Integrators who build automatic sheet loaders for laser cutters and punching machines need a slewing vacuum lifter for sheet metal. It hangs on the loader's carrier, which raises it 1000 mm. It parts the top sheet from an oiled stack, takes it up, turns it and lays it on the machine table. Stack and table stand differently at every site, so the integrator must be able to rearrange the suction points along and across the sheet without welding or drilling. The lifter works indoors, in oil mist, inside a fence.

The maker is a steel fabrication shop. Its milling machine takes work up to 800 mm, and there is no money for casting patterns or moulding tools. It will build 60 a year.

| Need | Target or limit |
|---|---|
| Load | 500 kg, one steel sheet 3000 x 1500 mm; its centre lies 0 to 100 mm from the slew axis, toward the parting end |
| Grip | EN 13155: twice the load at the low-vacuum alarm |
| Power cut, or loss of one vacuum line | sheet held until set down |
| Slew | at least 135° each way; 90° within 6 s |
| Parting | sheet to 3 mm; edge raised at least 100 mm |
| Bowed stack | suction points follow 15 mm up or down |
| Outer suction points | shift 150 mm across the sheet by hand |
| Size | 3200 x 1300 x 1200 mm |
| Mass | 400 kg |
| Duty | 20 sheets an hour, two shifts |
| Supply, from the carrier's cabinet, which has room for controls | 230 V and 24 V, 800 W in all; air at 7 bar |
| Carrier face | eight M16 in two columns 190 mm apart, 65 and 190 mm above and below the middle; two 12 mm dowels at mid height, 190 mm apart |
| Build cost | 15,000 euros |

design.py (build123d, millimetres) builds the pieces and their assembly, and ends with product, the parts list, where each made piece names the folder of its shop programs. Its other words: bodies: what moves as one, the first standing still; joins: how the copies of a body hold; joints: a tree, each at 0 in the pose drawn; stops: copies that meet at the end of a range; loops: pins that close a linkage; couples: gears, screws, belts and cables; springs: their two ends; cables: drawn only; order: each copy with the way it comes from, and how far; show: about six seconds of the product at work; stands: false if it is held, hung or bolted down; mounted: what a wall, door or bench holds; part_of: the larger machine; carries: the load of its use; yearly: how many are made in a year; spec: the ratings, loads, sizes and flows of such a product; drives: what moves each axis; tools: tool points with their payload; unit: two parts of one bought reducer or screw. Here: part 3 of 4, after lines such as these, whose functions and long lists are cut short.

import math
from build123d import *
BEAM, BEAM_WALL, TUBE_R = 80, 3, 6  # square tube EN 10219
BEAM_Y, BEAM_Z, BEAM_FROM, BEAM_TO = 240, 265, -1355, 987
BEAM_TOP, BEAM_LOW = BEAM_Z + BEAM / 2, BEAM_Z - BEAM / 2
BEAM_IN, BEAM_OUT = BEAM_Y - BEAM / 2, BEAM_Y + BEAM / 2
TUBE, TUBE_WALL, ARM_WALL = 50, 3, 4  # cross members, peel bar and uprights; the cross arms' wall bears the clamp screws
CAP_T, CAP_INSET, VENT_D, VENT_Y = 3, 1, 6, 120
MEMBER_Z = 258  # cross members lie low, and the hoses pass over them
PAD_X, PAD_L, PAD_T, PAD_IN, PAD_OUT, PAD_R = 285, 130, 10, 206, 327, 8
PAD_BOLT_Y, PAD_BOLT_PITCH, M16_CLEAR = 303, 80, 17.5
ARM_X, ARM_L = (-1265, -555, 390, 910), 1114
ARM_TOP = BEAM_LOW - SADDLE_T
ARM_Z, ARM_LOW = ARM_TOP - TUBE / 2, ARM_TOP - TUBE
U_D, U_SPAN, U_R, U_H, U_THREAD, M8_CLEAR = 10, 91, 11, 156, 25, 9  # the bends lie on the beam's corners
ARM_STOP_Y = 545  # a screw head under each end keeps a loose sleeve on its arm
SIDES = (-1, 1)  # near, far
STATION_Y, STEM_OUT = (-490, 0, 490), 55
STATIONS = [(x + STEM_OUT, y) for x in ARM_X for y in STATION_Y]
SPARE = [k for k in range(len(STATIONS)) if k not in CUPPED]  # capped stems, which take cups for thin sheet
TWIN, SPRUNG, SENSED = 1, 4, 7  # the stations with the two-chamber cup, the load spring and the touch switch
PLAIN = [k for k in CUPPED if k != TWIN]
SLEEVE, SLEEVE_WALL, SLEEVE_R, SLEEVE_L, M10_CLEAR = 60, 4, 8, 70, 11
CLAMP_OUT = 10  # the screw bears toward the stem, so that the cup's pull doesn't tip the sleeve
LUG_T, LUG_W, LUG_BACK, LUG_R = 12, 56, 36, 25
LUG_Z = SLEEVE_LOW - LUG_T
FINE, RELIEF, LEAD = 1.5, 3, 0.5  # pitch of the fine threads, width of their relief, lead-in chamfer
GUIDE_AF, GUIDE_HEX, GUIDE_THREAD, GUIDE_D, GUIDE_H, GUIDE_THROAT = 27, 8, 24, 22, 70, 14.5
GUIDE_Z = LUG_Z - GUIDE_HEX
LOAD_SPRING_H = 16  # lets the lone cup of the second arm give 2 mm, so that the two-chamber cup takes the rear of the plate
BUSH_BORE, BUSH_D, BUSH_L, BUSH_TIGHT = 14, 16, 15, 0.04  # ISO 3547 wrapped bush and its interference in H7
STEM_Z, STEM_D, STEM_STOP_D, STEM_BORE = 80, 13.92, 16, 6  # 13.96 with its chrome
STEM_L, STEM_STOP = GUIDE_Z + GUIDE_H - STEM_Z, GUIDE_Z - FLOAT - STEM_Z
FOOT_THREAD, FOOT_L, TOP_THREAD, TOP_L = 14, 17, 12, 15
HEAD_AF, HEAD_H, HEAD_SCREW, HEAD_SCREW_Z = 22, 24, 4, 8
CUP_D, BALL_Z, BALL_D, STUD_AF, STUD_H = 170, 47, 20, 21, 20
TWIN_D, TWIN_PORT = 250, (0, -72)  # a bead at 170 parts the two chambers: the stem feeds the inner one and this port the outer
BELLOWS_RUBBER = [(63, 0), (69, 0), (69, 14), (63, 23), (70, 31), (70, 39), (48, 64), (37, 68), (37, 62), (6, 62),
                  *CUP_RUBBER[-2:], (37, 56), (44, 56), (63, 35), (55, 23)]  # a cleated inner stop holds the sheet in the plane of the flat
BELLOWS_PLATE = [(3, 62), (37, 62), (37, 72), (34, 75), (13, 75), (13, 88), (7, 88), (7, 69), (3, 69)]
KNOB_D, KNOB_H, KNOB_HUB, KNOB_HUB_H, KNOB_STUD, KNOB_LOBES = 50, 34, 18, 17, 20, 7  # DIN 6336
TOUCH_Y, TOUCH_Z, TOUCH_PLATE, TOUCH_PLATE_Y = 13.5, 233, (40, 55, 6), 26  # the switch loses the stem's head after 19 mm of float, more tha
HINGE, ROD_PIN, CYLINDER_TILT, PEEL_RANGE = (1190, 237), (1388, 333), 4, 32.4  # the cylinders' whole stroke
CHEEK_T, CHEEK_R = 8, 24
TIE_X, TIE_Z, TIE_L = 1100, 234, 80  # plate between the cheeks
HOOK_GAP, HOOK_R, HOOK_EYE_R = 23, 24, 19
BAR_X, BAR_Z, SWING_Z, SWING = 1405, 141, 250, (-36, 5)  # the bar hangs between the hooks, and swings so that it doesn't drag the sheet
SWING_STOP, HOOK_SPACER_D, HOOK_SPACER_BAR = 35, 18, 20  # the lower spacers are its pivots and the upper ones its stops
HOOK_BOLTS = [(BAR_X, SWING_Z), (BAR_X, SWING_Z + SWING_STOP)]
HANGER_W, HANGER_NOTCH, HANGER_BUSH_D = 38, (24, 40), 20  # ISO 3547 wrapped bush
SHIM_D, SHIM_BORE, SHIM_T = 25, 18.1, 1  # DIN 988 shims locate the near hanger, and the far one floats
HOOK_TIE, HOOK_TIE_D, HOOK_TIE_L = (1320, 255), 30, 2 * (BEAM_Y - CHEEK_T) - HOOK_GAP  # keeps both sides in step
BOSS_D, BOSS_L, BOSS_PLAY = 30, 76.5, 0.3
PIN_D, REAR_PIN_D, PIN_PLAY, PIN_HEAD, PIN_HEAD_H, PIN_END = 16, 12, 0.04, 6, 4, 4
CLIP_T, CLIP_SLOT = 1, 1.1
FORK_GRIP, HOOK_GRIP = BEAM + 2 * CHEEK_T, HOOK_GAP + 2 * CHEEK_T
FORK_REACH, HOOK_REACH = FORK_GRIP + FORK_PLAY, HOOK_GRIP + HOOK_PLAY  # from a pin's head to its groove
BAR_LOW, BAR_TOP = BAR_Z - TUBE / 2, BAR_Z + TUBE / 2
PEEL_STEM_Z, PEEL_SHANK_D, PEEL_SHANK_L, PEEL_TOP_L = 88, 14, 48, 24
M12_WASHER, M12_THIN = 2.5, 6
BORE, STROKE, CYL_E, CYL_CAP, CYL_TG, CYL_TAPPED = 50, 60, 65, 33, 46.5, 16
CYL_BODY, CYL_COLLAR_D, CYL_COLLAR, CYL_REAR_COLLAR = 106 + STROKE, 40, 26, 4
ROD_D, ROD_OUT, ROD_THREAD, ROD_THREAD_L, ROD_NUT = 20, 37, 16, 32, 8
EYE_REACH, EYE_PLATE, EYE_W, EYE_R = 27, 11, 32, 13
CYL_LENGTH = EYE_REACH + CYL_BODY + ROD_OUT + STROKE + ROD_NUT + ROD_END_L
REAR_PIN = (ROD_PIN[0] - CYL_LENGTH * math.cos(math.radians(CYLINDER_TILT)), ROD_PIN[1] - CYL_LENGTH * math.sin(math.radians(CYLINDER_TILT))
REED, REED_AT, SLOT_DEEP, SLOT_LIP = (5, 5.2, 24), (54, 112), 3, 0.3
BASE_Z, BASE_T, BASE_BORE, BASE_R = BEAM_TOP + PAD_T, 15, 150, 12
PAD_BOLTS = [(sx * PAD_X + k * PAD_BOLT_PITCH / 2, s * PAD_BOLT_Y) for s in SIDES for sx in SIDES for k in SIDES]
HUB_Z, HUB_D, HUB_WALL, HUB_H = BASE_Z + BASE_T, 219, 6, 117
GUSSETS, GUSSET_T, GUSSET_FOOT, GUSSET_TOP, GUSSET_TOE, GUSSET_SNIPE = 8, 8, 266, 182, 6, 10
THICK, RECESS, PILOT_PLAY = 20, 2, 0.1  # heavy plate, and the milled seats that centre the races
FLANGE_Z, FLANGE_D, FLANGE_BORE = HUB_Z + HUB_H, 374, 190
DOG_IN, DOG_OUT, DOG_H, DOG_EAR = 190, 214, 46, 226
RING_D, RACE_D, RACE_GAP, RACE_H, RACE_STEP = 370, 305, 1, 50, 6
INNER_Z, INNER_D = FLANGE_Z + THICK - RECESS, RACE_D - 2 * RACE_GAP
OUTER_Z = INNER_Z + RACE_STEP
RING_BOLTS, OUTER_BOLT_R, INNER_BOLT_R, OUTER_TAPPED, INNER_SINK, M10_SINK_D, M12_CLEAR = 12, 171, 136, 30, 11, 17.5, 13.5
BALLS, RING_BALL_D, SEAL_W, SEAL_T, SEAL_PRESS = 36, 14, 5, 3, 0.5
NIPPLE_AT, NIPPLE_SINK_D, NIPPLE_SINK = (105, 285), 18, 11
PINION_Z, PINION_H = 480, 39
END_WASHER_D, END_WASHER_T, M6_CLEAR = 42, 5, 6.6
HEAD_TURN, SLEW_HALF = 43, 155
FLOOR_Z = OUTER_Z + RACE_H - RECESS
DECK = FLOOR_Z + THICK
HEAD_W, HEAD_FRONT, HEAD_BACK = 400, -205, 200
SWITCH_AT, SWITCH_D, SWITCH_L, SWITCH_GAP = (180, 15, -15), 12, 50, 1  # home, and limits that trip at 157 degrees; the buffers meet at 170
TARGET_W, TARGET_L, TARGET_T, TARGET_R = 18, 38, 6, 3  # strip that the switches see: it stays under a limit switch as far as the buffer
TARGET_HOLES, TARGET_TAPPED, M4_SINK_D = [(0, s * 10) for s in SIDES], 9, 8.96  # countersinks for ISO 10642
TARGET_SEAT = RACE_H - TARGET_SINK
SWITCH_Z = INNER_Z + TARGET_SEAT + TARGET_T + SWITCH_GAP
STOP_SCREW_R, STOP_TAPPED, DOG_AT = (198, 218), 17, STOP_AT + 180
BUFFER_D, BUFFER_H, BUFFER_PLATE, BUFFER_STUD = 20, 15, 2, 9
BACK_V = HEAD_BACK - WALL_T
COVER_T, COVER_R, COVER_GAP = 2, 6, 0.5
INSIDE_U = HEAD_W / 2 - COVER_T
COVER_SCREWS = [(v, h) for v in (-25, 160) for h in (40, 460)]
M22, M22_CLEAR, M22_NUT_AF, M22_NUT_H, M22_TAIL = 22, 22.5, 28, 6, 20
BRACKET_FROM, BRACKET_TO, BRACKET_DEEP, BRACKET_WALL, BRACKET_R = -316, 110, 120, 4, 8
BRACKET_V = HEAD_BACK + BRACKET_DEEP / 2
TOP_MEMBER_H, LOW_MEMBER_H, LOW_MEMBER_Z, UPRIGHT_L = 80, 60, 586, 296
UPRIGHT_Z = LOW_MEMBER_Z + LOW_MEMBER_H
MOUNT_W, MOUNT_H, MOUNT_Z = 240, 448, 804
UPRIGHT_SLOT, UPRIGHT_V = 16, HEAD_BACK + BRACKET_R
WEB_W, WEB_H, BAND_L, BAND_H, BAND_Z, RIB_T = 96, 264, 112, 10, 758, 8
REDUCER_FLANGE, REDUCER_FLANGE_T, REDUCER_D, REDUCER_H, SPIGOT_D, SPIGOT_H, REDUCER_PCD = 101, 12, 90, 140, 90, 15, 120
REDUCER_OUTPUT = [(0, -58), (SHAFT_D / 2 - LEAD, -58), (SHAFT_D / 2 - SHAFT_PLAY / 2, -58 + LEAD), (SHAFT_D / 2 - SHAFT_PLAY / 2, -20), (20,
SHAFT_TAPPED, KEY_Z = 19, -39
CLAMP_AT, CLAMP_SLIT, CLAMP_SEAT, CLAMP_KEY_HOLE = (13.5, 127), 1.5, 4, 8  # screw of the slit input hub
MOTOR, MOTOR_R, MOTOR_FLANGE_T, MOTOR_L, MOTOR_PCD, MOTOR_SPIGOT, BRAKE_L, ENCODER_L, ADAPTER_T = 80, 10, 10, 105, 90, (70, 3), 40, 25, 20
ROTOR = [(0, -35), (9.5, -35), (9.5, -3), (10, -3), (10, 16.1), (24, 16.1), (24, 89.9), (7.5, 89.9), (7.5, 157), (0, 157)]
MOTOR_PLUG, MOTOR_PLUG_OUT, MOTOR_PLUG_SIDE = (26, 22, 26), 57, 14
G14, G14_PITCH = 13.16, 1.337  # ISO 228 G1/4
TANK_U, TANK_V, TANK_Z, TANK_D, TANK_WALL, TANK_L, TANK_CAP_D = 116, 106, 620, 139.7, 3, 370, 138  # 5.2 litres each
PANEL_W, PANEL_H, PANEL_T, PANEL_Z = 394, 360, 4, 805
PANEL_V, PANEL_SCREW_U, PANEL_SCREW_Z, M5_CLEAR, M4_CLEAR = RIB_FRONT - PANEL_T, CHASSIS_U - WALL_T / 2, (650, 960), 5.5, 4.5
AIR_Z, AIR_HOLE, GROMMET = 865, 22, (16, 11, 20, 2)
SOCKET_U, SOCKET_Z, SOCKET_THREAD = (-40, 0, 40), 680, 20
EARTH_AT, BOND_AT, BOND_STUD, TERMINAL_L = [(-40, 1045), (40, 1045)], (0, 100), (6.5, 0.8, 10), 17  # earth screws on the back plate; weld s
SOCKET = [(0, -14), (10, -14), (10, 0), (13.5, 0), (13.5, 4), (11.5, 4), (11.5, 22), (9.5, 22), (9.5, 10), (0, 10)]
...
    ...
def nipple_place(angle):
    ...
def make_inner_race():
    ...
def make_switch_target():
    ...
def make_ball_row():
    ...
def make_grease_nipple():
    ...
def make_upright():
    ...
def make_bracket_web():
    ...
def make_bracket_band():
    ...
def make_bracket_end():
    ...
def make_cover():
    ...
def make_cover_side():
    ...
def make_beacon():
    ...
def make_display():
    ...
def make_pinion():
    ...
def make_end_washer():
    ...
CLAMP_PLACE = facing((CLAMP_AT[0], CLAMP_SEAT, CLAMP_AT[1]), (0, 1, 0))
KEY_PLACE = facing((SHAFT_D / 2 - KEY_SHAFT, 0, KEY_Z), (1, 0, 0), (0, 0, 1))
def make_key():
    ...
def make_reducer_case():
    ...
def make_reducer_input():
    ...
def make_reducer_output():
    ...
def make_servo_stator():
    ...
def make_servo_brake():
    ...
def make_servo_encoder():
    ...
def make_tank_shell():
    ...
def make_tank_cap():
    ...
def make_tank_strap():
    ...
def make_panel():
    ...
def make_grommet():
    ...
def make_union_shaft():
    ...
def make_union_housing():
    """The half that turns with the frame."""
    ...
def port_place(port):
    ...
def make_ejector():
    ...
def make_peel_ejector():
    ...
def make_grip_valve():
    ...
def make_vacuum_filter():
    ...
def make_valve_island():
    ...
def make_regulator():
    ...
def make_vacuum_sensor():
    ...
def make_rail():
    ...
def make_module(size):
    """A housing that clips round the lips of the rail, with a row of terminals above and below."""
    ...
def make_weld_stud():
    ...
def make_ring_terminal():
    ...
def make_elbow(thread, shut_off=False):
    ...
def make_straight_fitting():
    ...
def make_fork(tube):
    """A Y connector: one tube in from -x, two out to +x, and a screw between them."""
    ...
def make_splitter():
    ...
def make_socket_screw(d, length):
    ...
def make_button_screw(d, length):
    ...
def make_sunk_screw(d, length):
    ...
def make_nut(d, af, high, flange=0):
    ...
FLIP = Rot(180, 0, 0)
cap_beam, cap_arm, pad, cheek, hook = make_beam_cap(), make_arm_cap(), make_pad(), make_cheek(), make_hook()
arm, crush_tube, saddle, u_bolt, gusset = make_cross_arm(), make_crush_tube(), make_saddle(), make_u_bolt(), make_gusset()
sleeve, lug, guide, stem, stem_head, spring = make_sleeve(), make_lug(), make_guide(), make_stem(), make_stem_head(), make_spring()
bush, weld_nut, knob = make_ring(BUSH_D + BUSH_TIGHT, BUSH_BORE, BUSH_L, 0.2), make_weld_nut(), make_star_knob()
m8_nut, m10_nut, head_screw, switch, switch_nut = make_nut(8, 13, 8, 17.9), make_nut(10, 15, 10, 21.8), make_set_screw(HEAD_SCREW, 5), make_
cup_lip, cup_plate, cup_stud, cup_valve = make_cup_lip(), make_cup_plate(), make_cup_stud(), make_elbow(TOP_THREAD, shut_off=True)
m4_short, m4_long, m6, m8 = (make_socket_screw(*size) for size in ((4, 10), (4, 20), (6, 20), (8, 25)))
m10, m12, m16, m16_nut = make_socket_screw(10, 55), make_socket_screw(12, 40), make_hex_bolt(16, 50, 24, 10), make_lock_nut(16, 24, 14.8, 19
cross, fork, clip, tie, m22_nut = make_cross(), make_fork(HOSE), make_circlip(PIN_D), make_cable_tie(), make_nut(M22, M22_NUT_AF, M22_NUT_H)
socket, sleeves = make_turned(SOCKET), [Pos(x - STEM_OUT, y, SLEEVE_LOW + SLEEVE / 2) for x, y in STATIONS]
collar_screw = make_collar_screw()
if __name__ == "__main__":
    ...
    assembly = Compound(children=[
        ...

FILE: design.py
        *[HEAD * facing((BRACKET_FROM + TUBE / 2 + k * (TUBE + UPRIGHT_SLOT), UPRIGHT_V + TUBE / 2, UPRIGHT_Z + UPRIGHT_L / 2), (-1, 0, 0), (0, -1, 0)) * make_upright() for k in (0, 1)],  # Upright
        HEAD * side_on(BRACKET_FROM + TUBE + UPRIGHT_SLOT / 2, UPRIGHT_V + TUBE + RIB_T, UPRIGHT_Z + WEB_H / 2) * make_bracket_web(),  # Bracket web-1
        HEAD * side_on(BRACKET_FROM + BAND_L / 2, UPRIGHT_V, BAND_Z) * make_bracket_band(),  # Bracket band-1
        HEAD * end_on(BRACKET_TO, BRACKET_V + RIB_T / 2, MOUNT_Z) * make_bracket_end(),  # Bracket end-1
        COVER * make_cover(),  # Cover-1
        *[COVER * end_on(u, 0, 0) * make_cover_side() for u in (-HEAD_W / 2, INSIDE_U)],  # Cover side
        *[COVER * facing((s * HEAD_W / 2, v, h), (s, 0, 0)) * make_button_screw(6, 10) for s in SIDES for v, h in COVER_SCREWS],  # Cover screw
        COVER * BEACON_PLACE * make_beacon(),  # Alarm beacon-1
        COVER * DISPLAY_PLACE * make_display(),  # Vacuum display-1
        *[COVER * p * Pos(0, 0, -COVER_T - M22_NUT_H) * m22_nut for p in (BEACON_PLACE, DISPLAY_PLACE)],  # Panel nut

        HEAD * Pos(0, 0, OUTER_Z) * make_outer_race(),  # Outer race-1
        Pos(0, 0, INNER_Z) * make_inner_race(),  # Inner race-1
        Pos(0, 0, OUTER_Z + (RACE_H - RACE_STEP) / 2) * make_ball_row(),  # Ball row-1
        Pos(0, 0, OUTER_Z - SEAL_T) * make_ring(INNER_D + 2 * SEAL_W, INNER_D - 2 * SEAL_PRESS, SEAL_T),  # Lower seal-1
        Pos(0, 0, INNER_Z + RACE_H - SEAL_PRESS) * make_ring(RACE_D + 2 * RACE_GAP, RACE_D + 2 * RACE_GAP - 2 * SEAL_W, SEAL_T),  # Upper seal-1
        *[HEAD * Pos(0, 0, OUTER_Z) * nipple_place(a) * make_grease_nipple() for a in NIPPLE_AT],  # Grease nipple
        *[HEAD * Pos(x, y, DECK) * m12 for x, y in OUTER_BOLTS],  # Outer race bolt
        *[Pos(x, y, INNER_Z + RACE_H - INNER_SINK) * m10 for x, y in INNER_BOLTS],  # Inner race bolt
        Pos(*TARGET, INNER_Z + TARGET_SEAT) * make_switch_target(),  # Switch target-1
        *[Pos(x, y, INNER_Z + TARGET_SEAT + TARGET_T) * make_sunk_screw(4, 10) for x, y in TARGET_SCREWS],  # Target screw
        *[HEAD * Pos(x, y, SWITCH_Z) * switch for x, y in SWITCHES],  # Slew switch
        *[HEAD * Pos(x, y, DECK) * switch_nut for x, y in SWITCHES],  # Switch nut
        HEAD * make_union_shaft(),  # Union shaft-1
        Pos(0, 0, 0) * make_union_housing(),  # Union housing-1
        *[HEAD * Pos(x, y, DECK) * make_socket_screw(6, 30) for x, y in UNION_BOLTS],  # Union screw
        Pos(*UNION_ARM_AT, BASE_Z - UNION_ARM[1]) * FLIP * make_socket_screw(6, 12),  # Torque arm screw-1

        DRIVE * make_reducer_case(),  # Reducer case-1
        DRIVE * make_reducer_output(),  # Reducer output-1
        DRIVE * make_reducer_input(),  # Reducer input-1
        DRIVE * CLAMP_PLACE * make_socket_screw(4, 12),  # Hub screw-1
        *[DRIVE * Pos(x, y, REDUCER_FLANGE_T) * m8 for x, y in REDUCER_BOLTS],  # Reducer screw
        DRIVE * KEY_PLACE * make_key(),  # Key-1
        DRIVE * Pos(0, 0, PINION_Z - DECK) * make_pinion(),  # Pinion-1
        DRIVE * Pos(0, 0, PINION_Z - DECK - END_WASHER_T) * make_end_washer(),  # End washer-1
        DRIVE * Pos(0, 0, PINION_Z - DECK - END_WASHER_T) * FLIP * make_socket_screw(8, 20),  # Pinion screw-1
        SERVO * make_servo_stator(),  # Servo stator-1
        SERVO * make_turned(ROTOR),  # Servo rotor-1
        SERVO * Pos(0, 0, MOTOR_L) * make_servo_brake(),  # Servo brake-1
        SERVO * Pos(0, 0, MOTOR_L + BRAKE_L) * make_servo_encoder(),  # Servo encoder-1
        *[SERVO * Pos(x, y, MOTOR_FLANGE_T) * m6 for x, y in MOTOR_BOLTS],  # Servo screw

        *[HEAD * Pos(s * TANK_U, TANK_V, TANK_Z) * make_tank_shell() for s in SIDES],  # Tank shell
        *[HEAD * Pos(s * TANK_U, TANK_V, z) * make_tank_cap() for s in SIDES for z in (TANK_Z + TANK_L, TANK_Z - RIB_T)],  # Tank cap
        *[HEAD * side_on(s * TANK_U, BACK_V, TANK_Z + TANK_L / 2) * make_tank_strap() for s in SIDES],  # Tank strap
        *[HEAD * side_on(u, BACK_V - RIB_T, z) * make_socket_screw(8, 16) for u, z in STRAP_BOLTS],  # Tank screw
        *[p * make_elbow(G14) for p in TANK_ELBOWS],  # Tank elbow
        on_panel(0, PANEL_Z, -PANEL_T) * make_panel(),  # Panel-1
        *[on_panel(u, z) * make_socket_screw(5, 12) for u, z in PANEL_SCREWS],  # Panel screw
        on_panel(0, AIR_Z) * make_grommet(),  # Grommet-1
        *[on_panel(*at) * make_ejector() for at in EJECTOR_AT],  # Ejector
        *[on_panel(*at) * make_grip_valve() for at in GRIP_AT],  # Grip valve
        *[on_panel(*at) * make_vacuum_filter() for at in FILTER_AT],  # Vacuum filter
        *[on_panel(u, z + SENSOR_Y, FILTER[2]) * make_vacuum_sensor() for u, z in FILTER_AT],  # Vacuum sensor
        on_panel(*ISLAND_AT[0]) * make_valve_island(),  # Valve island-1
        *[on_panel(u, z, FOOT_T) * m4_short for u, z in UNIT_SCREWS],  # Unit screw
        on_panel(0, RAIL_Z) * make_rail(),  # DIN rail-1
        *[on_panel(u, z, RAIL[3]) * make_socket_screw(4, 6) for u, z in RAIL_SCREWS],  # Rail screw
        on_panel(0, RAIL_Z) * make_module(IO_MODULE),  # IO module-1
        on_panel(-MODULE_U, RAIL_Z) * make_module(TERMINALS),  # Terminal block-1
        on_panel(MODULE_U, RAIL_Z) * make_module(BATTERY),  # Alarm battery-1
        on_back(0, AIR_Z) * make_regulator(),  # Filter regulator-1
        *[on_back(u, z, FOOT_T) * m4_short for u, z in REGULATOR_SCREWS],  # Regulator screw
        on_back(SOCKET_U[0], SOCKET_Z) * socket,  # Power socket-1
        on_back(SOCKET_U[1], SOCKET_Z) * socket,  # Control socket-1
        on_back(SOCKET_U[2], SOCKET_Z) * socket,  # Encoder socket-1
        *[p * make_ring_terminal() for p in EARTHS],  # Earth terminal
        *[p * Pos(0, 0, 1) * make_socket_screw(5, 10) for p in EARTHS[:2]],  # Earth screw
        BOND_PLACE * make_weld_stud(),  # Earth stud-1
        EARTHS[2] * Pos(0, 0, 1) * make_nut(5, 8, 4.7),  # Earth nut-1

        Pos(0, 0, BASE_Z) * make_base_plate(),  # Base plate-1
        Pos(0, 0, HUB_Z) * make_hub(),  # Hub-1
        *[Rot(0, 0, (k + 0.5) * 360 / GUSSETS) * side_on(0, GUSSET_T / 2, HUB_Z) * gusset for k in range(GUSSETS)],  # Gusset
        Pos(0, 0, FLANGE_Z) * make_pedestal_flange(),  # Pedestal flange-1
        Rot(0, 0, DOG_AT) * side_on((DOG_IN + DOG_OUT) / 2, THICK / 2, FLANGE_Z + THICK + DOG_H / 2) * make_stop_dog(),  # Stop dog-1
        *[Pos(x, y, HUB_Z) * m16 for x, y in PAD_BOLTS],  # Pad bolt
        *[Pos(x, y, BEAM_TOP) * FLIP * m16_nut for x, y in PAD_BOLTS],  # Pad nut
        Pos(0, -BEAM_Y, BEAM_Z) * make_near_beam(),  # Near beam-1
        Pos(0, BEAM_Y, BEAM_Z) * make_far_beam(),  # Far beam-1
        *[end_on(x, s * BEAM_Y, BEAM_Z) * cap_beam for s in SIDES for x in (BEAM_FROM - CAP_T, BEAM_TO)],  # Beam cap
        *[Pos(s * PAD_X, 0, MEMBER_Z) * make_cross_member() for s in SIDES],  # Cross member
        *[Pos(k * PAD_X, s * PAD_BOLT_Y, BEAM_TOP) * Rot(0, 0, 90 - 90 * s) * pad for s in SIDES for k in SIDES],  # Pad
        *[side_on(HINGE[0], s * BEAM_Y + y, HINGE[1]) * cheek for s in SIDES for y in (-BEAM / 2, BEAM / 2 + CHEEK_T)],  # Cheek
        *[Pos(TIE_X, s * BEAM_Y, TIE_Z) * make_cheek_tie() for s in SIDES],  # Cheek tie
        *[Pos(x, 0, ARM_Z) * arm for x in ARM_X],  # Cross arm
        *[side_on(x, y, ARM_Z) * cap_arm for x in ARM_X for y in (-ARM_L / 2, ARM_L / 2 + CAP_T)],  # Arm cap
        *[Pos(x, y, ARM_LOW) * crush_tube for x in ARM_X for y in U_LEGS],  # Crush tube
        *[Pos(x, y, ARM_TOP) * saddle for x, y in CROSSINGS],  # Saddle
        *[Pos(x, y, BEAM_TOP + U_D / 2) * u_bolt for x, y in CROSSINGS],  # U-bolt
        *[Pos(x, y, ARM_LOW) * FLIP * m10_nut for x in ARM_X for y in U_LEGS],  # U-bolt nut
        *[Pos(x, s * ARM_STOP_Y, ARM_LOW) * FLIP * make_socket_screw(6, 8) for x in ARM_X for s in SIDES],  # Arm stop

        *[p * sleeve for p in sleeves],  # Sleeve
        *[Pos(x, y, LUG_Z) * lug for x, y in STATIONS],  # Lug
        *[p * Pos(CLAMP_OUT, 0, SLEEVE / 2) * weld_nut for p in sleeves],  # Weld nut
        *[Pos(x - STEM_OUT + CLAMP_OUT, y, ARM_TOP + KNOB_STUD) * knob for x, y in STATIONS],  # Star knob
        *[Pos(*at, GUIDE_Z) * guide for k, at in enumerate(STATIONS) if k != SPRUNG],  # Guide
        Pos(*STATIONS[SPRUNG], GUIDE_Z) * make_short_guide(),  # Short guide-1
        Pos(*STATIONS[SPRUNG], GUIDE_TOPS[SPRUNG]) * make_ring(GUIDE_D, GUIDE_THROAT, LOAD_SPRING_H),  # Load spring-1
        *[Pos(*at, GUIDE_Z + GUIDE_HEX) * bush for at in STATIONS],  # Guide bush
        *[Pos(*at, top - BUSH_L) * bush for at, top in zip(STATIONS, GUIDE_TOPS)],  # Guide bush

        *[Pos(x, y, STEM_Z) * stem for x, y in STATIONS],  # Stem
        *[Pos(x, y, STEM_Z) * spring for x, y in STATIONS],  # Spring
        *[p * stem_head for p in STEM_HEADS],  # Stem head
        *[p * HEAD_SCREW_PLACE * head_screw for p in STEM_HEADS],  # Head screw
        *[p * cup_valve for p in CUP_VALVES],  # Cup valve
        *[Pos(*STATIONS[k]) * cup_stud for k in PLAIN],  # Cup stud
        *[Pos(*STATIONS[k]) * cup_plate for k in PLAIN],  # Cup plate
        *[Pos(*STATIONS[k]) * cup_lip for k in PLAIN],  # Cup lip
        Pos(*STATIONS[TWIN]) * cup_stud,  # Twin cup stud-1
        Pos(*STATIONS[TWIN]) * make_twin_cup_plate(),  # Twin cup plate-1
        Pos(*STATIONS[TWIN]) * make_twin_cup_lip(),  # Twin cup lip-1
        TWIN_SENSOR * make_vacuum_sensor(),  # Vacuum sensor
        *[Pos(*STATIONS[k], STEM_Z) * make_stem_cap() for k in SPARE],  # Stem cap
        Pos(*STATIONS[SENSED]) * side_on(0, TOUCH_PLATE_Y, TOUCH_Z) * make_switch_plate(),  # Switch plate-1
        TOUCH * switch,  # Touch switch-1
        TOUCH * Pos(0, 0, TOUCH_PLATE_Y - TOUCH_Y) * switch_nut,  # Switch nut

        *[side_on(HINGE[0], s * BEAM_Y + y, HINGE[1]) * hook for s in SIDES for y in (-HOOK_GAP / 2, HOOK_GAP / 2 + CHEEK_T)],  # Hook
        *[side_on(HINGE[0], s * BEAM_Y + BOSS_L / 2, HINGE[1]) * make_hinge_boss() for s in SIDES],  # Hinge boss
        *[facing((HINGE[0], s * BEAM_Y + k * BOSS_L / 2, HINGE[1]), (0, k, 0)) * make_hinge_bush() for s in SIDES for k in SIDES],  # Hinge bush
        side_on(HOOK_TIE[0], 0, HOOK_TIE[1]) * make_hook_tie(),  # Hook tie-1
        *[side_on(x, s * BEAM_Y + HOOK_GAP / 2, z) * make_hook_spacer() for x, z in HOOK_BOLTS for s in SIDES],  # Hook spacer
        *[pin_place(at, s, HOOK_GRIP) * make_socket_screw(8, 50) for at in HOOK_BOLTS for s in SIDES],  # Hook bolt
        *[pin_place(at, s, -HOOK_GRIP) * FLIP * m8_nut for at in HOOK_BOLTS for s in SIDES],  # Hook nut
        *[side_on(BAR_X, s * BEAM_Y + THICK / 2, SWING_Z) * make_hanger() for s in SIDES],  # Hanger
        *[side_on(BAR_X, s * BEAM_Y + THICK / 2, SWING_Z) * make_ring(HANGER_BUSH_D + BUSH_TIGHT, HOOK_SPACER_D, THICK, 0.2) for s in SIDES],  # Hanger bush
        *[facing((BAR_X, k * HOOK_GAP / 2 - BEAM_Y, SWING_Z), (0, -k, 0)) * make_ring(SHIM_D, SHIM_BORE, SHIM_T) for k in SIDES],  # Hanger shim
        Pos(BAR_X, 0, BAR_Z) * make_peel_bar(),  # Peel bar-1
        *[side_on(BAR_X, y, BAR_Z) * cap_arm for y in (-ARM_L / 2, ARM_L / 2 + CAP_T)],  # Arm cap
        *[Pos(BAR_X, y, BAR_LOW) * make_stem_tube() for y in STATION_Y],  # Stem tube
        *[Pos(BAR_X, y, PEEL_STEM_Z) * make_peel_stem() for y in STATION_Y],  # Peel stem
        *[Pos(BAR_X, y, BAR_TOP) * make_ring(24, 13, M12_WASHER) for y in STATION_Y],  # Peel washer
        *[Pos(BAR_X, y, BAR_TOP + M12_WASHER) * make_nut(TOP_THREAD, 18, M12_THIN) for y in STATION_Y],  # Peel nut
        *[p * cup_valve for p in PEEL_VALVES + [TWIN_VALVE]],  # Cup valve
        *[Pos(BAR_X, y) * make_turned(BELLOWS_PLATE) for y in STATION_Y],  # Bellows plate
        *[Pos(BAR_X, y) * make_cup_lip(BELLOWS_RUBBER) for y in STATION_Y],  # Bellows lip
        *[pin_place(HINGE, s, FORK_GRIP) * make_hinge_pin() for s in SIDES],  # Hinge pin
        *[pin_place(ROD_PIN, s, HOOK_GRIP) * make_rod_pin() for s in SIDES],  # Rod pin
        *[pin_place(REAR_PIN, s, FORK_GRIP) * make_rear_pin() for s in SIDES],  # Rear pin
        *[pin_place(at, s, grip) * Pos(0, 0, -reach - CLIP_SLOT) * clip for at, grip, reach in ((HINGE, FORK_GRIP, FORK_REACH), (ROD_PIN, HOOK_GRIP, HOOK_REACH)) for s in SIDES],  # Circlip
        *[pin_place(REAR_PIN, s, FORK_GRIP) * Pos(0, 0, -FORK_REACH - CLIP_SLOT) * make_circlip(REAR_PIN_D) for s in SIDES],  # Rear circlip
        *[facing((REAR_PIN[0], s * BEAM_Y + k * BEAM / 2, REAR_PIN[1]), (0, -k, 0)) * make_rear_spacer() for s in SIDES for k in SIDES],  # Rear spacer
        *[cylinder_place(s) * make_eye_bracket() for s in SIDES],  # Eye bracket
        *[cylinder_place(s, -EYE_PLATE) * Pos(x, y) * FLIP * m8 for s in SIDES for x, y in CYL_BOLTS],  # Eye screw
        *[cylinder_place(s) * Rot(0, 180, 0) * make_cylinder_cap(False) for s in SIDES],  # Cylinder rear cap
        *[cylinder_place(s, CYL_CAP) * make_cylinder_barrel() for s in SIDES],  # Cylinder barrel
        *[cylinder_place(s, CYL_BODY) * make_cylinder_cap(True) for s in SIDES],  # Cylinder front cap
        *[cylinder_place(s, z) * Pos(x, y) * turn * collar_screw for s in SIDES for z, turn in ((0, FLIP), (CYL_BODY, Rot())) for x, y in CYL_BOLTS],  # Collar screw
        *[cylinder_place(s, CYL_BODY - CYL_CAP) * make_cylinder_rod() for s in SIDES],  # Cylinder rod
        *[cylinder_place(s, CYL_BODY + ROD_OUT + STROKE) * make_nut(ROD_THREAD, 24, ROD_NUT) for s in SIDES],  # Rod nut
        *[cylinder_place(s, CYL_LENGTH - EYE_REACH) * make_rod_end() for s in SIDES],  # Rod end
        *[p * make_straight_fitting() for p in CYL_FITTINGS],  # Cylinder fitting
        *[p * make_reed_switch() for p in REEDS],  # Reed switch

        EDGE_EJECTOR_PLACE * make_peel_ejector(),  # Peel ejector-1
        *[p * Pos(0, 0, FOOT_T) * m4_short for p in EDGE_EJECTOR_SCREWS],  # Ejector screw
        *[p * cross for p in FEED_CROSSES + TOP_CROSSES],  # Hose cross
        *[p * fork for p in OUTER_FORKS + [LOOP_FORK, FEED_FORK]],  # Hose fork
        *[p * make_fork(AIR_HOSE) for p in INNER_FORKS],  # Air fork
        *[p * make_splitter() for p in SPLITTERS],  # Sensor splitter
        *[p * Pos(0, 0, FIT_BOSS) * m4_long for p in FEED_SCREWS + BEAM_SCREWS],  # Fitting screw
        *[Pos(TIE_TOP_X, s * BEAM_Y, BEAM_Z) * tie for s in SIDES],  # Cable tie
        Pos(TIE_SIDE_X, -BEAM_Y, BEAM_Z) * Rot(-90, 0, 0) * tie,  # Cable tie
    ])


# ================================================================ hoses and cables
def route(d, finish, *corners, reach=70):
    """A line through corners (body, point), each of them rounded."""
    spots = [Vector(p) for _, p in corners]
    legs = [b - a for a, b in zip(spots, spots[1:])]
    room = [leg.length / (1 if k in (0, len(legs) - 1) else 2) for k, leg in enumerate(legs)]
    points = [(corners[0][0], spots[0], legs[0])]
    for k in range(1, len(legs)):
        t = min(reach, room[k - 1], room[k])
        points += [(corners[k][0], spots[k] - legs[k - 1].normalized() * t, legs[k - 1]), (corners[k][0], spots[k] + legs[k].normalized() * t, legs[k])]
    points.append((corners[-1][0], spots[-1], legs[-1]))
    kept = [p for k, p in enumerate(points) if k in (0, len(points) - 1) or min((p[1] - points[k - 1][1]).length, (p[1] - spots[-1]).length) > 4]
    return {"d": d, "finish": finish, "through": [[body, [round(v, 1) for v in p], [round(v, 3) for v in way.normalized()]] for body, p, way in kept]}


def out_of(body, port, straight):
    return [(body, port.position), (body, (port * Pos(0, 0, straight)).position)]


def into(body, port, straight):
    return out_of(body, port, straight)[::-1]


def on_frame(s, *points):
    """Corners given for the far side (s = 1) or mirrored to the near side."""
    return [("frame", (x, s * y, z)) for x, y, z in points]


def in_head(*points):
    return [("head", (HEAD * Pos(*p)).position) for p in points]


def cross_port(place, angle):
    way = Vector(*polar(1, angle))
    return facing((place * Pos(0, 0, FIT_AXIS)).position + way * FIT_REACH, way)


def fork_port(place, side=0):
    return place * (facing((FORK_OUT, side * FORK_SPREAD, FIT_AXIS), (1, 0, 0)) if side else facing((-FORK_IN, 0, FIT_AXIS), (-1, 0, 0)))


def elbow_port(place):
    return place * facing((FIT_REACH, 0, ELBOW_AXIS), (1, 0, 0))


def unit_port(at, port):
    return on_panel(*at) * port_place(port) * Pos(0, 0, STUB)


def module_port(u, way, out):
    return on_panel(u, RAIL_Z) * facing((0, way * IO_MODULE[1] / 2, out), (0, way, 0))


def to_station(k, straight=45):
    return into(f"stem {k + 1}", elbow_port(CUP_VALVES[k]), straight)


def to_peel_cup(k):
    return into("peel bar", elbow_port(PEEL_VALVES[k]), 90)


def to_union(way, z, aside=0):
    """Down into the union's fixed half, from a corner at the given height."""
    return into("head", HEAD * UNION_INS[way] * Pos(aside, 0, STUB), z - DECK - STUB)


def from_union(way, z, aside=(0, 0)):
    """Down out of its turning half, to a corner at the given height."""
    return out_of("frame", Pos(*aside) * UNION_OUTS[way] * Pos(0, 0, STUB), UNION_Z - STUB - z)


ORANGE_HOSE, BLUE_HOSE, BLACK = "#e8603c plastic", "#3c3c96 plastic", "black rubber"
LANE = BEAM_OUT + 18  # hoses pass the U-bolts at this distance
FACE_HOSE = HOSE / 2 + 0.5


def hose(*corners, finish=ORANGE_HOSE, **how):
    return route(HOSE, finish, *corners, **how)


def vacuum_lines(n, s):
    """What the two lifting circuits have alike: ejector, tank, grip valve, filter, rotary union, and the left half of one beam."""
    feed, top = FEED_CROSSES[n], TOP_CROSSES[n]
    leftward = fork_port(FEED_FORK, 1) if n else cross_port(feed, 180)
    return [
        hose(*out_of("head", elbow_port(TANK_ELBOWS[2 * n]), 40), *into("head", unit_port(EJECTOR_AT[n], EJECTOR_PORTS["vacuum"]), 56), reach=42),
        hose(*out_of("head", elbow_port(TANK_ELBOWS[2 * n + 1]), 158), *into("head", unit_port(GRIP_AT[n], GRIP_PORTS["tank"]), 40), reach=42),
        hose(*out_of("head", unit_port(GRIP_AT[n], GRIP_PORTS["cups"]), 38), *into("head", unit_port(FILTER_AT[n], FILTER_PORTS["in"]), 80)),
        hose(*out_of("head", unit_port(FILTER_AT[n], FILTER_PORTS["out"]), 50), *to_union(("vacuum", s), 592), reach=44),
        hose(*from_union(("vacuum", s), BASE_Z - FIT_AXIS), *into("frame", cross_port(feed, -90 * s), 1)[1:], reach=44),
        hose(*out_of("frame", leftward, 300 - 150 * n), *on_frame(s, (TOP_CROSS_X, FEED_Y, BEAM_TOP + FIT_AXIS)), *into("frame", cross_port(top, -90 * s), 1)[1:]),
        hose(*out_of("frame", cross_port(top, 90 * s), 60), *on_frame(s, (-410, 370, 215), (-385, 450, 165), (-385, 490, 257)), *to_station(3 + 2 * n)[1:]),
    ]


def cup_lines():
    """The near circuit takes the third arm and the outer chamber of the rear cup; the far one the second and fourth arms and the inner chamber."""
    (near, far), (first, second) = FEED_CROSSES, OUTER_FORKS
    leftward = lambda n: out_of("frame", cross_port(TOP_CROSSES[n], 180), 25) + on_frame(SIDES[n], (ARM_X[1], BEAM_Y, 324), (-700, BEAM_Y, BEAM_TOP + FACE_HOSE), (-940, BEAM_Y, BEAM_TOP + FACE_HOSE))
    rightward = lambda n: out_of("frame", cross_port(TOP_CROSSES[n], 0), 28) + on_frame(SIDES[n], (-320, 250, 358), (-190, 285, 380), (-95, LANE, 295))
    to_first = lambda n: on_frame(SIDES[n], (-1190, BEAM_Y + 10, 320), (-1215, 340, 320)) + to_station(2 * n, 55)
    to_last = lambda n: on_frame(SIDES[n], (900, LANE + 8, 296), (1070, 345, 235), (1090, 470, 220)) + to_station(9 + 2 * n)
    edge = lambda s: out_of("frame", EDGE_EJECTOR_PLACE * port_place(EDGE_EJECTOR_PORTS[s]) * Pos(0, 0, STUB), 150)
    return [
        hose(*leftward(0), *to_first(0), finish=BLACK),
        hose(*rightward(0), *into("frame", fork_port(first), 45)),
        hose(*out_of("frame", fork_port(first, -1), 120), *on_frame(-1, (390, LANE, 250), (600, 320, 225), (600, 470, 225)), *to_station(6), reach=90),
        hose(*out_of("frame", fork_port(first, 1), 120), *on_frame(1, (300, -LANE, 272), (450, -LANE, 270), (640, -LANE, 195), (660, -120, 195), (660, 490, 200)), *to_station(8), reach=90),
        hose(*out_of("frame", cross_port(near, -90), BEAM_IN - FACE_HOSE - FEED_Y - FIT_REACH), *on_frame(-1, (-130, BEAM_IN - FACE_HOSE, BEAM_Z), (-238, BEAM_IN - FACE_HOSE, BEAM_Z),
             (-238, 156, 295), (-400, 156, 293), (-700, 165, 275), (-1000, 150, 240), (-1040, 72, 90)), *into("cup 1", elbow_port(TWIN_VALVE), 70)),
        hose(*out_of("frame", cross_port(near, 0), 372), *on_frame(1, (410, 100, 365), (400, 175, 520), (250, 110, 520), (255, 60, 370), (440, 120, 335)), *to_station(7, 60), reach=110),

        hose(out_of("frame", cross_port(far, 180), 1)[0], out_of("frame", fork_port(FEED_FORK), 1)[0]),
        hose(*out_of("frame", fork_port(FEED_FORK, -1), 170), *to_station(SPRUNG, 70)),
        hose(*leftward(1), *into("frame", fork_port(LOOP_FORK), 40), finish=BLACK),
        hose(*out_of("frame", fork_port(LOOP_FORK, -1), 40), *to_first(1)),
        hose(*out_of("frame", fork_port(LOOP_FORK, 1), 30), *on_frame(1, (-1185, 190, 365), (-1170, 190, 475), (-1050, 270, 475), (-1015, 260, 365), (-1130, 165, 335)), *to_station(TWIN, 70), reach=90),
        hose(*rightward(1), *on_frame(1, (100, LANE, 265), (700, LANE, 265)), *to_last(1), reach=90),
        hose(*out_of("frame", cross_port(far, 0), 330), *on_frame(1, (600, 110, 318), (700, -200, 322), (770, -LANE, 318)), *to_last(0), reach=90),
        hose(*out_of("frame", cross_port(far, 90), 36), *on_frame(1, (130, 180, 294), (400, 170, 292), (520, 100, 228), (720, 60, 228), (850, -150, 240), (965, -160, 240)), *to_station(10)[1:], reach=90),

        hose(*edge(-1), *on_frame(1, (520, -190, 322), (570, -LANE, 318), (610, -LANE + 6, 266)), *into("frame", fork_port(second), 1)[1:], reach=50),
        hose(*out_of("frame", fork_port(second, -1), 60), *on_frame(-1, (900, LANE, 245), (1040, LANE + 10, 215), (1170, 400, 200)), *to_peel_cup(0), reach=90),
        hose(*out_of("frame", fork_port(second, 1), 60), *on_frame(-1, (900, LANE, 268), (1060, LANE, 240), (1130, 300, 180), (1160, 130, 188)), *to_peel_cup(1), reach=70),
        hose(*edge(1), *on_frame(1, (470, 60, 272), (610, 90, 268), (720, 130, 234), (1040, 150, 240), (1100, 200, 190), (1170, 440, 195)), *to_peel_cup(2), reach=90),
    ]


def air_lines(n, s):
    """Ejector and blow-off air of one circuit, and the rear (n = 0) or front chambers of both cylinders."""
    tube = lambda *corners, **how: route(AIR_HOSE, BLUE_HOSE, *corners, **how)
    island, fork, low = ISLAND_AT[0], INNER_FORKS[n], AIR_FORKS[n][1]
    near, far = (CYL_FITTINGS[k + n] * Pos(0, 0, STRAIGHT_L) for k in (0, 2))
    return [
        tube(*out_of("head", unit_port(island, ISLAND_PORTS["ejector", s]), 60), *into("head", unit_port(EJECTOR_AT[n], EJECTOR_PORTS[-s]), 1)[1:], reach=36),
        tube(out_of("head", unit_port(island, ISLAND_PORTS["blow", s]), 1)[0], out_of("head", unit_port(GRIP_AT[n], GRIP_PORTS[-s]), 1)[0]),
        tube(*out_of("head", unit_port(island, ISLAND_PORTS["peel", s]), 145), *to_union(("peel", s), 595), reach=44),
        tube(*from_union(("peel", s), 284 + 8 * s), *on_frame(1, (230, s * 12 - 30, 292), (350, s * 12 - 30, 292), (530, -40 - s * 10, low + 8), (560, 150 - 30 * s, low)),
             *into("frame", fork_port(fork), 1)[1:], reach=44),
        tube(*out_of("frame", fork_port(fork, -s), 50), *on_frame(1, (900, 172 + 5 * s, low - s * FORK_SPREAD), (1070 + 120 * n, 110 + 10 * s, 285)), *into("cylinder 2", far, 45)[1:]),
        tube(*out_of("frame", fork_port(fork, s), 70), *on_frame(1, (830 - 40 * n, -70 - 20 * n, 275), (1070 + 120 * n, -100 - 10 * s, 285 - 10 * n)), *into("cylinder 1", near, 45)[1:]),
    ]


def signal_lines(n, s):
    lead = lambda *corners, d=LEAD_D, **how: route(d, BLACK, *corners, reach=how.get("reach", 25))
    splitter, (valve_u, valve_z), (filter_u, filter_z) = SPLITTERS[n], GRIP_AT[n], FILTER_AT[n]
    ring_u = (12 - MODULE_U, 18)[n]  # the touch switch goes by the terminals to the stop circuit, the other signals to the I/O module
    return [
        lead(*out_of("head", module_port(s * 30, -1, 50), 45), *in_head((valve_u, PANEL_V - 66, 850), (valve_u, PANEL_V - 66, valve_z + COIL[1] / 2))),
        lead(*out_of("head", module_port(4 * s - MODULE_U, -1, 42), 22), *in_head(((-76, -20)[n], PANEL_V - 96, 850), (filter_u, PANEL_V - 100, filter_z + SENSOR_Y)),
             *into("head", on_panel(filter_u, filter_z + SENSOR_Y, FILTER[2] + G18_L + SENSOR[2]), 1)[1:]),
        lead(*out_of("head", module_port(ring_u, 1, 24), 30), *in_head((ring_u, -20, 1005), (s * 18, -20, 740)), *to_union("leads", 680, 2.5 * s), d=5, reach=40),
        lead(*from_union("leads", 262, (-2.5, 2.5 * s)), *on_frame(s, (90, 60, 262), (230, 66, 292), (400, 75, 292), (850, 150, 305)),
             *into("frame", splitter * facing((0, -s * SPLITTER[1] / 2, SPLITTER[2] / 2), (0, -s, 0)), 60), d=5, reach=40),
        *[lead(*out_of("frame", splitter * facing((SPLITTER[0] / 2, y, SPLITTER[2] / 2), (1, 0, 0)), 18), *on_frame(1, (1020, s * BEAM_Y + y, 356)),
               *[(f"cylinder {n + 1}", (cylinder_place(s, z - 40) * Pos(s * (CYL_E / 2 + 10), 0)).position + Vector(0, y * k, 0))],
               *into(f"cylinder {n + 1}", REEDS[2 * n + k] * Pos(-8, 0, REED[0]), 12), d=3) for k, (y, z) in enumerate(zip((-5, 5), REED_AT))],
    ]


def frame_lines():
    """Air and lead of the peel ejector, and the leads of the touch switch and the rear cup's vacuum switch."""
    lead = lambda *corners: route(LEAD_D, BLACK, *corners, reach=25)
    valves = EDGE_EJECTOR_PLACE * facing(((SLICE[0] + 3) / 2, -SLICE[1] / 2, EDGE_EJECTOR[2] + SLICE[2] / 2), (0, -1, 0))
    return [
        route(AIR_HOSE, BLUE_HOSE, *from_union("edge", 301), *into("frame", EDGE_EJECTOR_PLACE * port_place(EDGE_EJECTOR_PORTS["air"]) * Pos(0, 0, STUB), 1)[1:], reach=40),
        lead(*from_union("leads", 283, (2, -3.5)), *into("frame", valves, 40)),
        lead(*from_union("leads", 295, (4, 0)), *on_frame(1, (60, 80, 292), (370, 88, 292), (445, 100, 289)), *into("frame", TOUCH * Pos(0, 0, SWITCH_L), 36)),
        lead(*from_union("leads", 287, (2, 3.5)), *on_frame(1, (-40, 90, 287), (-200, 165, 287), (-400, 180, 287), (-560, 185, 245), (-1000, 175, 235), (-1100, 130, 150)),
             *into("cup 1", TWIN_SENSOR * Pos(0, 0, G18_L + SENSOR[2]), 50)),
    ]


def head_lines():
    """The three leads to the hood hang in loops of 750 mm and more, so that they are joined while it stands 440 mm forward."""
    lead = lambda d, *corners, finish=BLACK: route(d, finish, *corners, reach=4.5 * d)
    socket = lambda k: on_back(SOCKET_U[k], SOCKET_Z) * Pos(0, 0, SOCKET[0][1]) * FLIP
    earth = lambda k: EARTHS[k] * facing((0, -TERMINAL_L, 2.5), (0, -1, 0))
    terminal = lambda u, way, out, straight: out_of("head", module_port(u - MODULE_U, way, out), straight)
    switch = lambda k, straight: into("head", HEAD * Pos(*SWITCHES[k], SWITCH_Z + SWITCH_L), straight)
    plug = lambda s, z: SERVO * Pos(MOTOR_PLUG_OUT, s * MOTOR_PLUG_SIDE / 2, z) * FLIP
    return [
        route(HOSE, BLUE_HOSE, *in_head((0, BACK_V - 2, AIR_Z)), *into("head", unit_port(ISLAND_AT[0], ISLAND_PORTS["supply"]), AIR_Z - ISLAND_AT[0][1] - ISLAND[1] / 2 - STUB), reach=36),
        lead(8, *out_of("head", socket(0), 42), *into("head", plug(1, MOTOR_L - 2 - MOTOR_PLUG[2]), 1)[1:], finish=ORANGE_HOSE),
        lead(6, *out_of("head", socket(2), 42), *into("head", plug(-1, MOTOR_L + BRAKE_L), 30), finish="green rubber"),
        lead(3, *out_of("head", socket(0) * Pos(0, -7), 14), *in_head((SOCKET_U[0], 170, 760), (SOCKET_U[0], 184, 860)), *into("head", earth(0), 30), finish="yellow rubber"),
        lead(3, *out_of("head", earth(1), 143), *in_head((22, 10, 885), (22, 10, 1040), (80, 10, 1045), (80, 175, 1048)), *into("head", earth(2), 58), finish="yellow rubber"),
        route(AIR_HOSE, BLUE_HOSE, *out_of("head", unit_port(ISLAND_AT[0], ISLAND_PORTS["edge"]), 125), *to_union("edge", 615), reach=40),
        lead(8, *out_of("head", socket(1), 26), *in_head((-24, 162, 1020)), *terminal(0, 1, 28, 45)[::-1]),
        lead(5, *terminal(6, -1, 32, 20), *into("head", module_port(-14, -1, 32), 20)),
        lead(LEAD_D, *out_of("head", module_port(MODULE_U, 1, 40), 20), *terminal(10, 1, 40, 20)[::-1]),
        lead(5, *out_of("head", module_port(11, -1, 52), 25), *into("head", on_panel(*ISLAND_AT[0]) * facing((20, ISLAND[1] / 2, 42), (0, 1, 0)), 25)),
        lead(LEAD_D, *terminal(12, -1, 42, 20), *in_head((-40, -160, 800), (-40, -178, 570), (50, -178, 570), (50, -178, 750), (0, -178, 750)),
             *into("head", COVER * DISPLAY_PLACE * Pos(0, 0, -M22_TAIL) * FLIP, 30)),
        lead(LEAD_D, *terminal(-12, -1, 42, 20), *in_head((-62, -172, 770), (-62, -182, 590), (-112, -182, 590), (-112, -170, 780), (-100, -126, 900), (-100, -126, 1005)),
             *into("head", COVER * BEACON_PLACE * Pos(0, 0, -M22_TAIL) * FLIP, 32)),
        lead(LEAD_D, *out_of("head", module_port(-28, 1, 30), 22), *in_head((-28, -40, 997), (-136, -20, 700)), *switch(0, 50)),
        lead(LEAD_D, *terminal(-13, 1, 30, 30), *in_head((-73, -32, 1005), (145, -25, 700), (145, 5, 595)), *switch(1, 22)),
        lead(LEAD_D, *terminal(-8, 1, 16, 20), *in_head((-68, -44, 995), (128, -40, 700)), *switch(2, 50)),
    ]


# ================================================================ product
ORANGE, ZINC, STEEL = "#ec5a2c paint", "zinc steel", "mild steel S235"
COUNT = len(STATIONS)
U, V = (tuple(round(c, 4) for c in (*polar(1, HEAD_TURN + a), 0)) for a in (0, 90))
ROD_WAY = (polar(1, CYLINDER_TILT)[0], 0, polar(1, CYLINDER_TILT)[1])
X, Y, Z = (1, 0, 0), (0, 1, 0), (0, 0, 1)


def neg(way):
    return tuple(-c for c in way)


def some(name, *numbers):
    return [f"{name}-{k}" for k in numbers]


def every(name, count, first=1):
    return some(name, *range(first, first + count))


def one_each(k, *names):
    return [f"{name}-{k}" for name in names]


def thread(male, d, pitch, start, end):
    start, end = (p if isinstance(p, tuple) else (0, 0, p) for p in (start, end))
    return {"male": male, "d": d, "pitch": pitch, "from": list(start), "to": list(end)}


def made(name, material=STEEL, finish=ORANGE, *threads):
    return {name: {"folder": name.lower().replace(" ", "_").replace("-", "_"), "material": material, "finish": finish, **({"threads": list(threads)} if threads else {})}}


def bought(what, material, finish, grams, *threads):
    return {"bought": what, "material": material, "finish": finish, "grams": grams, **({"threads": list(threads)} if threads else {})}


def put(copies, way=None, travel=60):
    return {"put": [copies] if isinstance(copies, str) else copies, **({"from": list(way), "travel": travel} if way else {})}


def group(name, *steps):
    return {"group": name, "steps": list(steps)}


def welds(copy, *others):
    return [[copy, other, "weld"] for other in others]


RING = "slewing ring bearing 370 x 56, four-point ball, internal teeth module 3 x 80, sealed"
REDUCER = "planetary gearbox 100, two stages 100:1, 200 N m, 6.6 kN radial on taper roller bearings, keyed shaft 32"
MOTOR_NAME = "AC servo motor 80, high inertia 2.9 kg cm2, 750 W, 2.39 N m, 3000 rpm, with 24 V spring brake 2.5 N m and absolute encoder"
UNION = "rotary union, five passages for vacuum and air to 10 bar, with 12-way slip ring 24 V 2 A and torque arm"
CYLINDER = "ISO air cylinder 50 x 60, magnetic piston, 1374 N out and 1155 N in at 7 bar"
FLAT_CUP = f"vacuum suction cup {CUP_D} mm, sealing at 165, nitrile, with ball swivel M14 x 1.5, 1600 N at 75% vacuum"
TWIN_CUP = f"two-chamber vacuum suction cup {TWIN_D} mm, nitrile, with ball swivel M14 x 1.5, 1700 N and 1640 N at 75% vacuum"
BELLOWS_CUP = "bellows suction cup 140 mm, 1.5 folds, nitrile, with inner stop at 15 mm of stroke, M14 x 1.5, 1000 N at 85% vacuum"
ROD_END, BUFFER = "female rod end M16 x 1.5, bore 16, 28.5 kN", "rubber stop buffer 20 x 15, stud M6"
CAP_THREADS = [thread(False, G14, G14_PITCH, (0, CYL_E / 2, -CYL_CAP / 2), (0, CYL_E / 2 - ELBOW_THREAD - 3, -CYL_CAP / 2))]
WELDED = ("Back plate", "Rib", "Foot", "Bracket flange", "Top member", "Low member", "Upright", "Bracket web", "Bracket band", "Bracket end",
          "Base plate", "Hub", "Gusset", "Pedestal flange", "Stop dog", "Near beam", "Far beam", "Beam cap", "Cross member", "Pad", "Cheek", "Cheek tie",
          "Cross arm", "Arm cap", "Crush tube", "Sleeve", "Switch plate", "Hook", "Hook tie", "Hinge boss", "Hanger", "Peel bar", "Stem tube", "Tank shell", "Tank cap", "Tank strap")
PIECES = {
    **{name: entry for piece in (*WELDED, "Floor plate", "Slew stop", "Saddle") for name, entry in made(piece).items()},
    **made("Cover", "steel DC01"), **made("Cover side", "steel DC01"), **made("Panel", "galvanised steel DX51D", ZINC), **made("U-bolt", "structural steel S355"),
    **made("Lug", STEEL, ORANGE, thread(False, GUIDE_THREAD, FINE, 0, LUG_T)),
    **{name: entry for piece in ("Guide", "Short guide") for name, entry in made(piece, "free-cutting steel 11SMnPb30", ZINC, thread(True, GUIDE_THREAD, FINE, GUIDE_HEX + RELIEF, GUIDE_HEX + LUG_T)).items()},
    **made("Stem", "structural steel S355", "chrome", thread(True, TOP_THREAD, FINE, STEM_L + RELIEF, STEM_L + TOP_L), thread(True, FOOT_THREAD, FINE, -RELIEF, -FOOT_L)),
    **made("Stem head", "free-cutting steel 11SMnPb30", ZINC, thread(False, TOP_THREAD, FINE, 0, HEAD_H)),
    **made("Peel stem", "free-cutting steel 11SMnPb30", ZINC, thread(True, TOP_THREAD, FINE, PEEL_STEM_TOP[-3][1], PEEL_STEM_TOP[-1][1]), thread(True, FOOT_THREAD, FINE, -RELIEF, -FOOT_L)),
    **made("Spring", "spring steel", ZINC), **made("Pinion", "case-hardening steel 16MnCr5", "blackened steel"),
    **{name: entry for piece in ("Hinge pin", "Rod pin", "Rear pin") for name, entry in made(piece, "steel C45", ZINC).items()},
    **{name: entry for piece in ("Hook spacer", "Rear spacer", "End washer") for name, entry in made(piece, "free-cutting steel 11SMnPb30", ZINC).items()},
    **made("Switch target", STEEL, ZINC),
    **{name: {"bought": size} for name, size in {
        "Cover screw": "ISO7380 M6x10", "Outer race bolt": "ISO4762 M12x40", "Inner race bolt": "ISO4762 M10x55", "Target screw": "ISO10642 M4x10", "Switch nut": "ISO4035 M12x1",
        "Reducer screw": "ISO4762 M8x25", "Pinion screw": "ISO4762 M8x20", "Servo screw": "ISO4762 M6x20", "Tank screw": "ISO4762 M8x16", "Panel screw": "ISO4762 M5x12",
        "Unit screw": "ISO4762 M4x10", "Rail screw": "ISO4762 M4x6", "Regulator screw": "ISO4762 M4x10", "Earth screw": "ISO4762 M5x10", "Earth nut": "ISO4032 M5", "Ejector screw": "ISO4762 M4x10", "Pad bolt": "ISO4017 M16x50", "Pad nut": "ISO7040 M16",
        "Hook bolt": "ISO4762 M8x50", "Peel washer": "ISO7089 M12", "Peel nut": "ISO4035 M12x1.5", "Eye screw": "ISO4762 M8x25",
        "Rod nut": "ISO4035 M16x1.5", "Hub screw": "ISO4762 M4x12", "Fitting screw": "ISO4762 M4x20", "Foot screw": "ISO4762 M12x35", "Stop screw": "ISO4762 M8x35", "Union screw": "ISO4762 M6x30",
        "Torque arm screw": "ISO4762 M6x12", "Arm stop": "ISO4762 M6x8", "Head screw": "ISO4026 M4x5"}.items()},

    "Outer race": bought(RING, "alloy steel 42CrMo4", "bright steel", 12300, *[thread(False, 12, 1.75, (x, y, RACE_H), (x, y, RACE_H - OUTER_TAPPED)) for x, y in OUTER_BOLTS],
                         *[thread(False, 6, 1, tuple(nipple_place(a).position), tuple((nipple_place(a) * Pos(0, 0, -8)).position)) for a in NIPPLE_AT]),
    "Inner race": bought(RING, "alloy steel 42CrMo4", "bright steel", 8800, *[thread(False, 4, 0.7, (x, y, TARGET_SEAT), (x, y, TARGET_SEAT - TARGET_TAPPED)) for x, y in TARGET_SCREWS]),
    "Ball row": bought(RING, "bearing steel 100Cr6", "chrome", 480),
    "Lower seal": bought(RING, "rubber NBR", BLACK, 18), "Upper seal": bought(RING, "rubber NBR", BLACK, 18),
    "Grease nipple": bought("cone lubricating nipple, M6, of the slewing ring", ZINC, ZINC, 3, thread(True, 6, 1, 0, -5.5)),
    "Slew switch": bought("inductive proximity switch M12 x 1, flush, 2 mm, PNP, normally closed, 24 V, with lead", "brass", "nickel", 30, thread(True, SWITCH_D, 1, 0, SWITCH_L)),
    "Touch switch": bought("inductive proximity switch M12 x 1, flush, 4 mm, PNP, normally closed, 24 V, with lead", "brass", "nickel", 30, thread(True, SWITCH_D, 1, 0, SWITCH_L)),
    "Buffer stud": bought(BUFFER, ZINC, ZINC, 7, thread(True, 6, 1, 0, -BUFFER_STUD)), "Buffer rubber": bought(BUFFER, "rubber NBR", BLACK, 5),
    "Union shaft": bought(UNION, "stainless steel 304", "bright steel", 2200, *[thread(False, 6, 1, (x, y, FLOOR_Z + RECESS), (x, y, FLOOR_Z + RECESS - UNION_FLANGE_T)) for x, y in UNION_BOLTS]),
    "Union housing": bought(UNION, "aluminium", "anodised aluminium", 1600),
    "Reducer case": bought(REDUCER, "steel", "blackened steel", 4300, *[thread(False, 6, 1, (x, y, REDUCER_H), (x, y, REDUCER_H - ADAPTER_T + 4)) for x, y in MOTOR_BOLTS]),
    "Reducer output": bought(REDUCER, "steel", "bright steel", 1800, thread(False, 8, 1.25, REDUCER_OUTPUT[0][1], REDUCER_OUTPUT[0][1] + SHAFT_TAPPED)),
    "Reducer input": bought(REDUCER, "steel", "bright steel", 650, thread(False, 4, 0.7, (CLAMP_AT[0], -CLAMP_SLIT / 2, CLAMP_AT[1]), (CLAMP_AT[0], -12, CLAMP_AT[1]))),
    "Key": bought("parallel key DIN6885 A 10 x 8 x 32, steel C45", "steel C45", "bright steel", 19),
    "Servo stator": bought(MOTOR_NAME, "aluminium", "black paint", 1700), "Servo rotor": bought(MOTOR_NAME, "steel", "bright steel", 1250),
    "Servo brake": bought(MOTOR_NAME, "steel", "black paint", 750), "Servo encoder": bought(MOTOR_NAME, "PBT-GF30", "dark grey plastic", 150),
    "Alarm beacon": bought("LED alarm lamp with buzzer, 56 mm, M22, with M8 plug, 24 V 1 W", "PC", "#ec5a2c plastic", 50, thread(True, M22, FINE, 0, -M22_TAIL)),
    "Vacuum display": bought("panel display 32 x 32, M22, with M8 plug, 24 V 0.5 W", "PC", "light grey plastic", 25, thread(True, M22, FINE, 0, -M22_TAIL)),
    "Panel nut": bought("lock nut M22 x 1.5", "brass", "nickel", 14, thread(False, M22, FINE, 0, M22_NUT_H)),
    "Tank elbow": bought("one-touch L fitting for vacuum, G1/4 to tube 10", "PBT-GF30", "black plastic", 24, thread(True, G14, G14_PITCH, 0, -ELBOW_THREAD)),
    "Cup valve": bought("push-in elbow shut-off valve M12 x 1.5, 10 mm tube, for vacuum, with a flow check that shuts on a leak", "PBT-GF30", "black plastic", 32, thread(True, TOP_THREAD, FINE, 0, -ELBOW_THREAD)),
    "Cylinder fitting": bought("push-in two-way flow control, meters air in and out, G1/4, 8 mm tube, 10 bar", "brass", "nickel", 30, thread(True, G14, G14_PITCH, 0, -ELBOW_THREAD)),
    "Grommet": bought("rubber grommet for a 16 mm hole, bore 11, 4 mm panel", "rubber NBR", BLACK, 2),
    "Ejector": bought("multi-stage vacuum ejector with check valve and silencer, spare air port plugged, 85% vacuum, 200 l/min, 4 to 7 bar", "aluminium", "anodised aluminium", 320),
    "Peel ejector": bought("compact vacuum ejector with normally open suction valve, blow-off valve, check valve, vacuum switch, filter and silencer, two vacuum ports, 85% vacuum, 60 l/min, 24 V 3 W",
                           "aluminium", "black paint", 240),
    "Grip valve": bought("3/2 solenoid vacuum valve, normally open, with blow-off throttle, spare air port plugged, 24 V 5 W", "aluminium", "dark grey paint", 380),
    "Vacuum filter": bought("vacuum filter 10 mm push-in, 80 micron, G1/8 sensor port", "PC", "light grey plastic", 190,
                            thread(False, G18, G18_PITCH, (0, SENSOR_Y, FILTER[2]), (0, SENSOR_Y, FILTER[2] - G18_L - 2))),
    "Vacuum sensor": bought("vacuum switch G1/8, -1 to 0 bar, with a contact that closes under 75% and a 4 to 20 mA output, 24 V", "PBT-GF30", "blue plastic", 40, thread(True, G18, G18_PITCH, 0, -G18_L)),
    "Valve island": bought("valve terminal, two normally open and two normally closed 3/2 valves, one 5/3 exhaust-centre valve and a through port, 24 V 6 W", "aluminium", "light grey paint", 700),
    "Filter regulator": bought("filter regulator G3/8 with lockout valve and gauge, set to 7 bar", "aluminium", "light grey paint", 520),
    "DIN rail": bought("DIN rail 35 x 7.5 EN 60715", "galvanised steel DX51D", ZINC, 68),
    "IO module": bought("remote I/O module, 16 inputs, 2 analogue inputs, 16 outputs 0.5 A in three separately fed groups, 24 V, DIN rail", "PC V0", "light grey plastic", 220),
    "Terminal block": bought("terminal block with three 2 A fuses and an alarm relay, 24 V, DIN rail", "PA6 V0", "grey plastic", 90),
    "Alarm battery": bought("buffer module 24 V 1 Ah with protection and mains-fail contact, DIN rail", "PC V0", "dark grey plastic", 380),
    **{name: bought(what, "brass", "nickel", 60, thread(True, SOCKET_THREAD, FINE, 0, SOCKET[0][1])) for name, what in (
        ("Power socket", "M23 panel connector, 6 pins, 630 V 20 A, M20 thread"), ("Control socket", "M23 panel connector, 19 pins, 100 V 8 A, M20 thread"),
        ("Encoder socket", "M23 panel connector, 9 pins, shielded, M20 thread"))},
    "Earth stud": bought("weld stud M5 x 10, ISO 13918 PT", "cold-heading steel C10C", "bright steel", 2, thread(True, 5, 0.8, BOND_STUD[1], BOND_STUD[2])),
    "Earth terminal": bought("ring terminal M5, 1.5 mm2", "copper", "tin", 1),
    "U-bolt nut": bought("serrated flange nut M10, class 8, zinc plated, DIN 6923", ZINC, ZINC, 13, thread(False, 10, 1.5, 0, 10)),
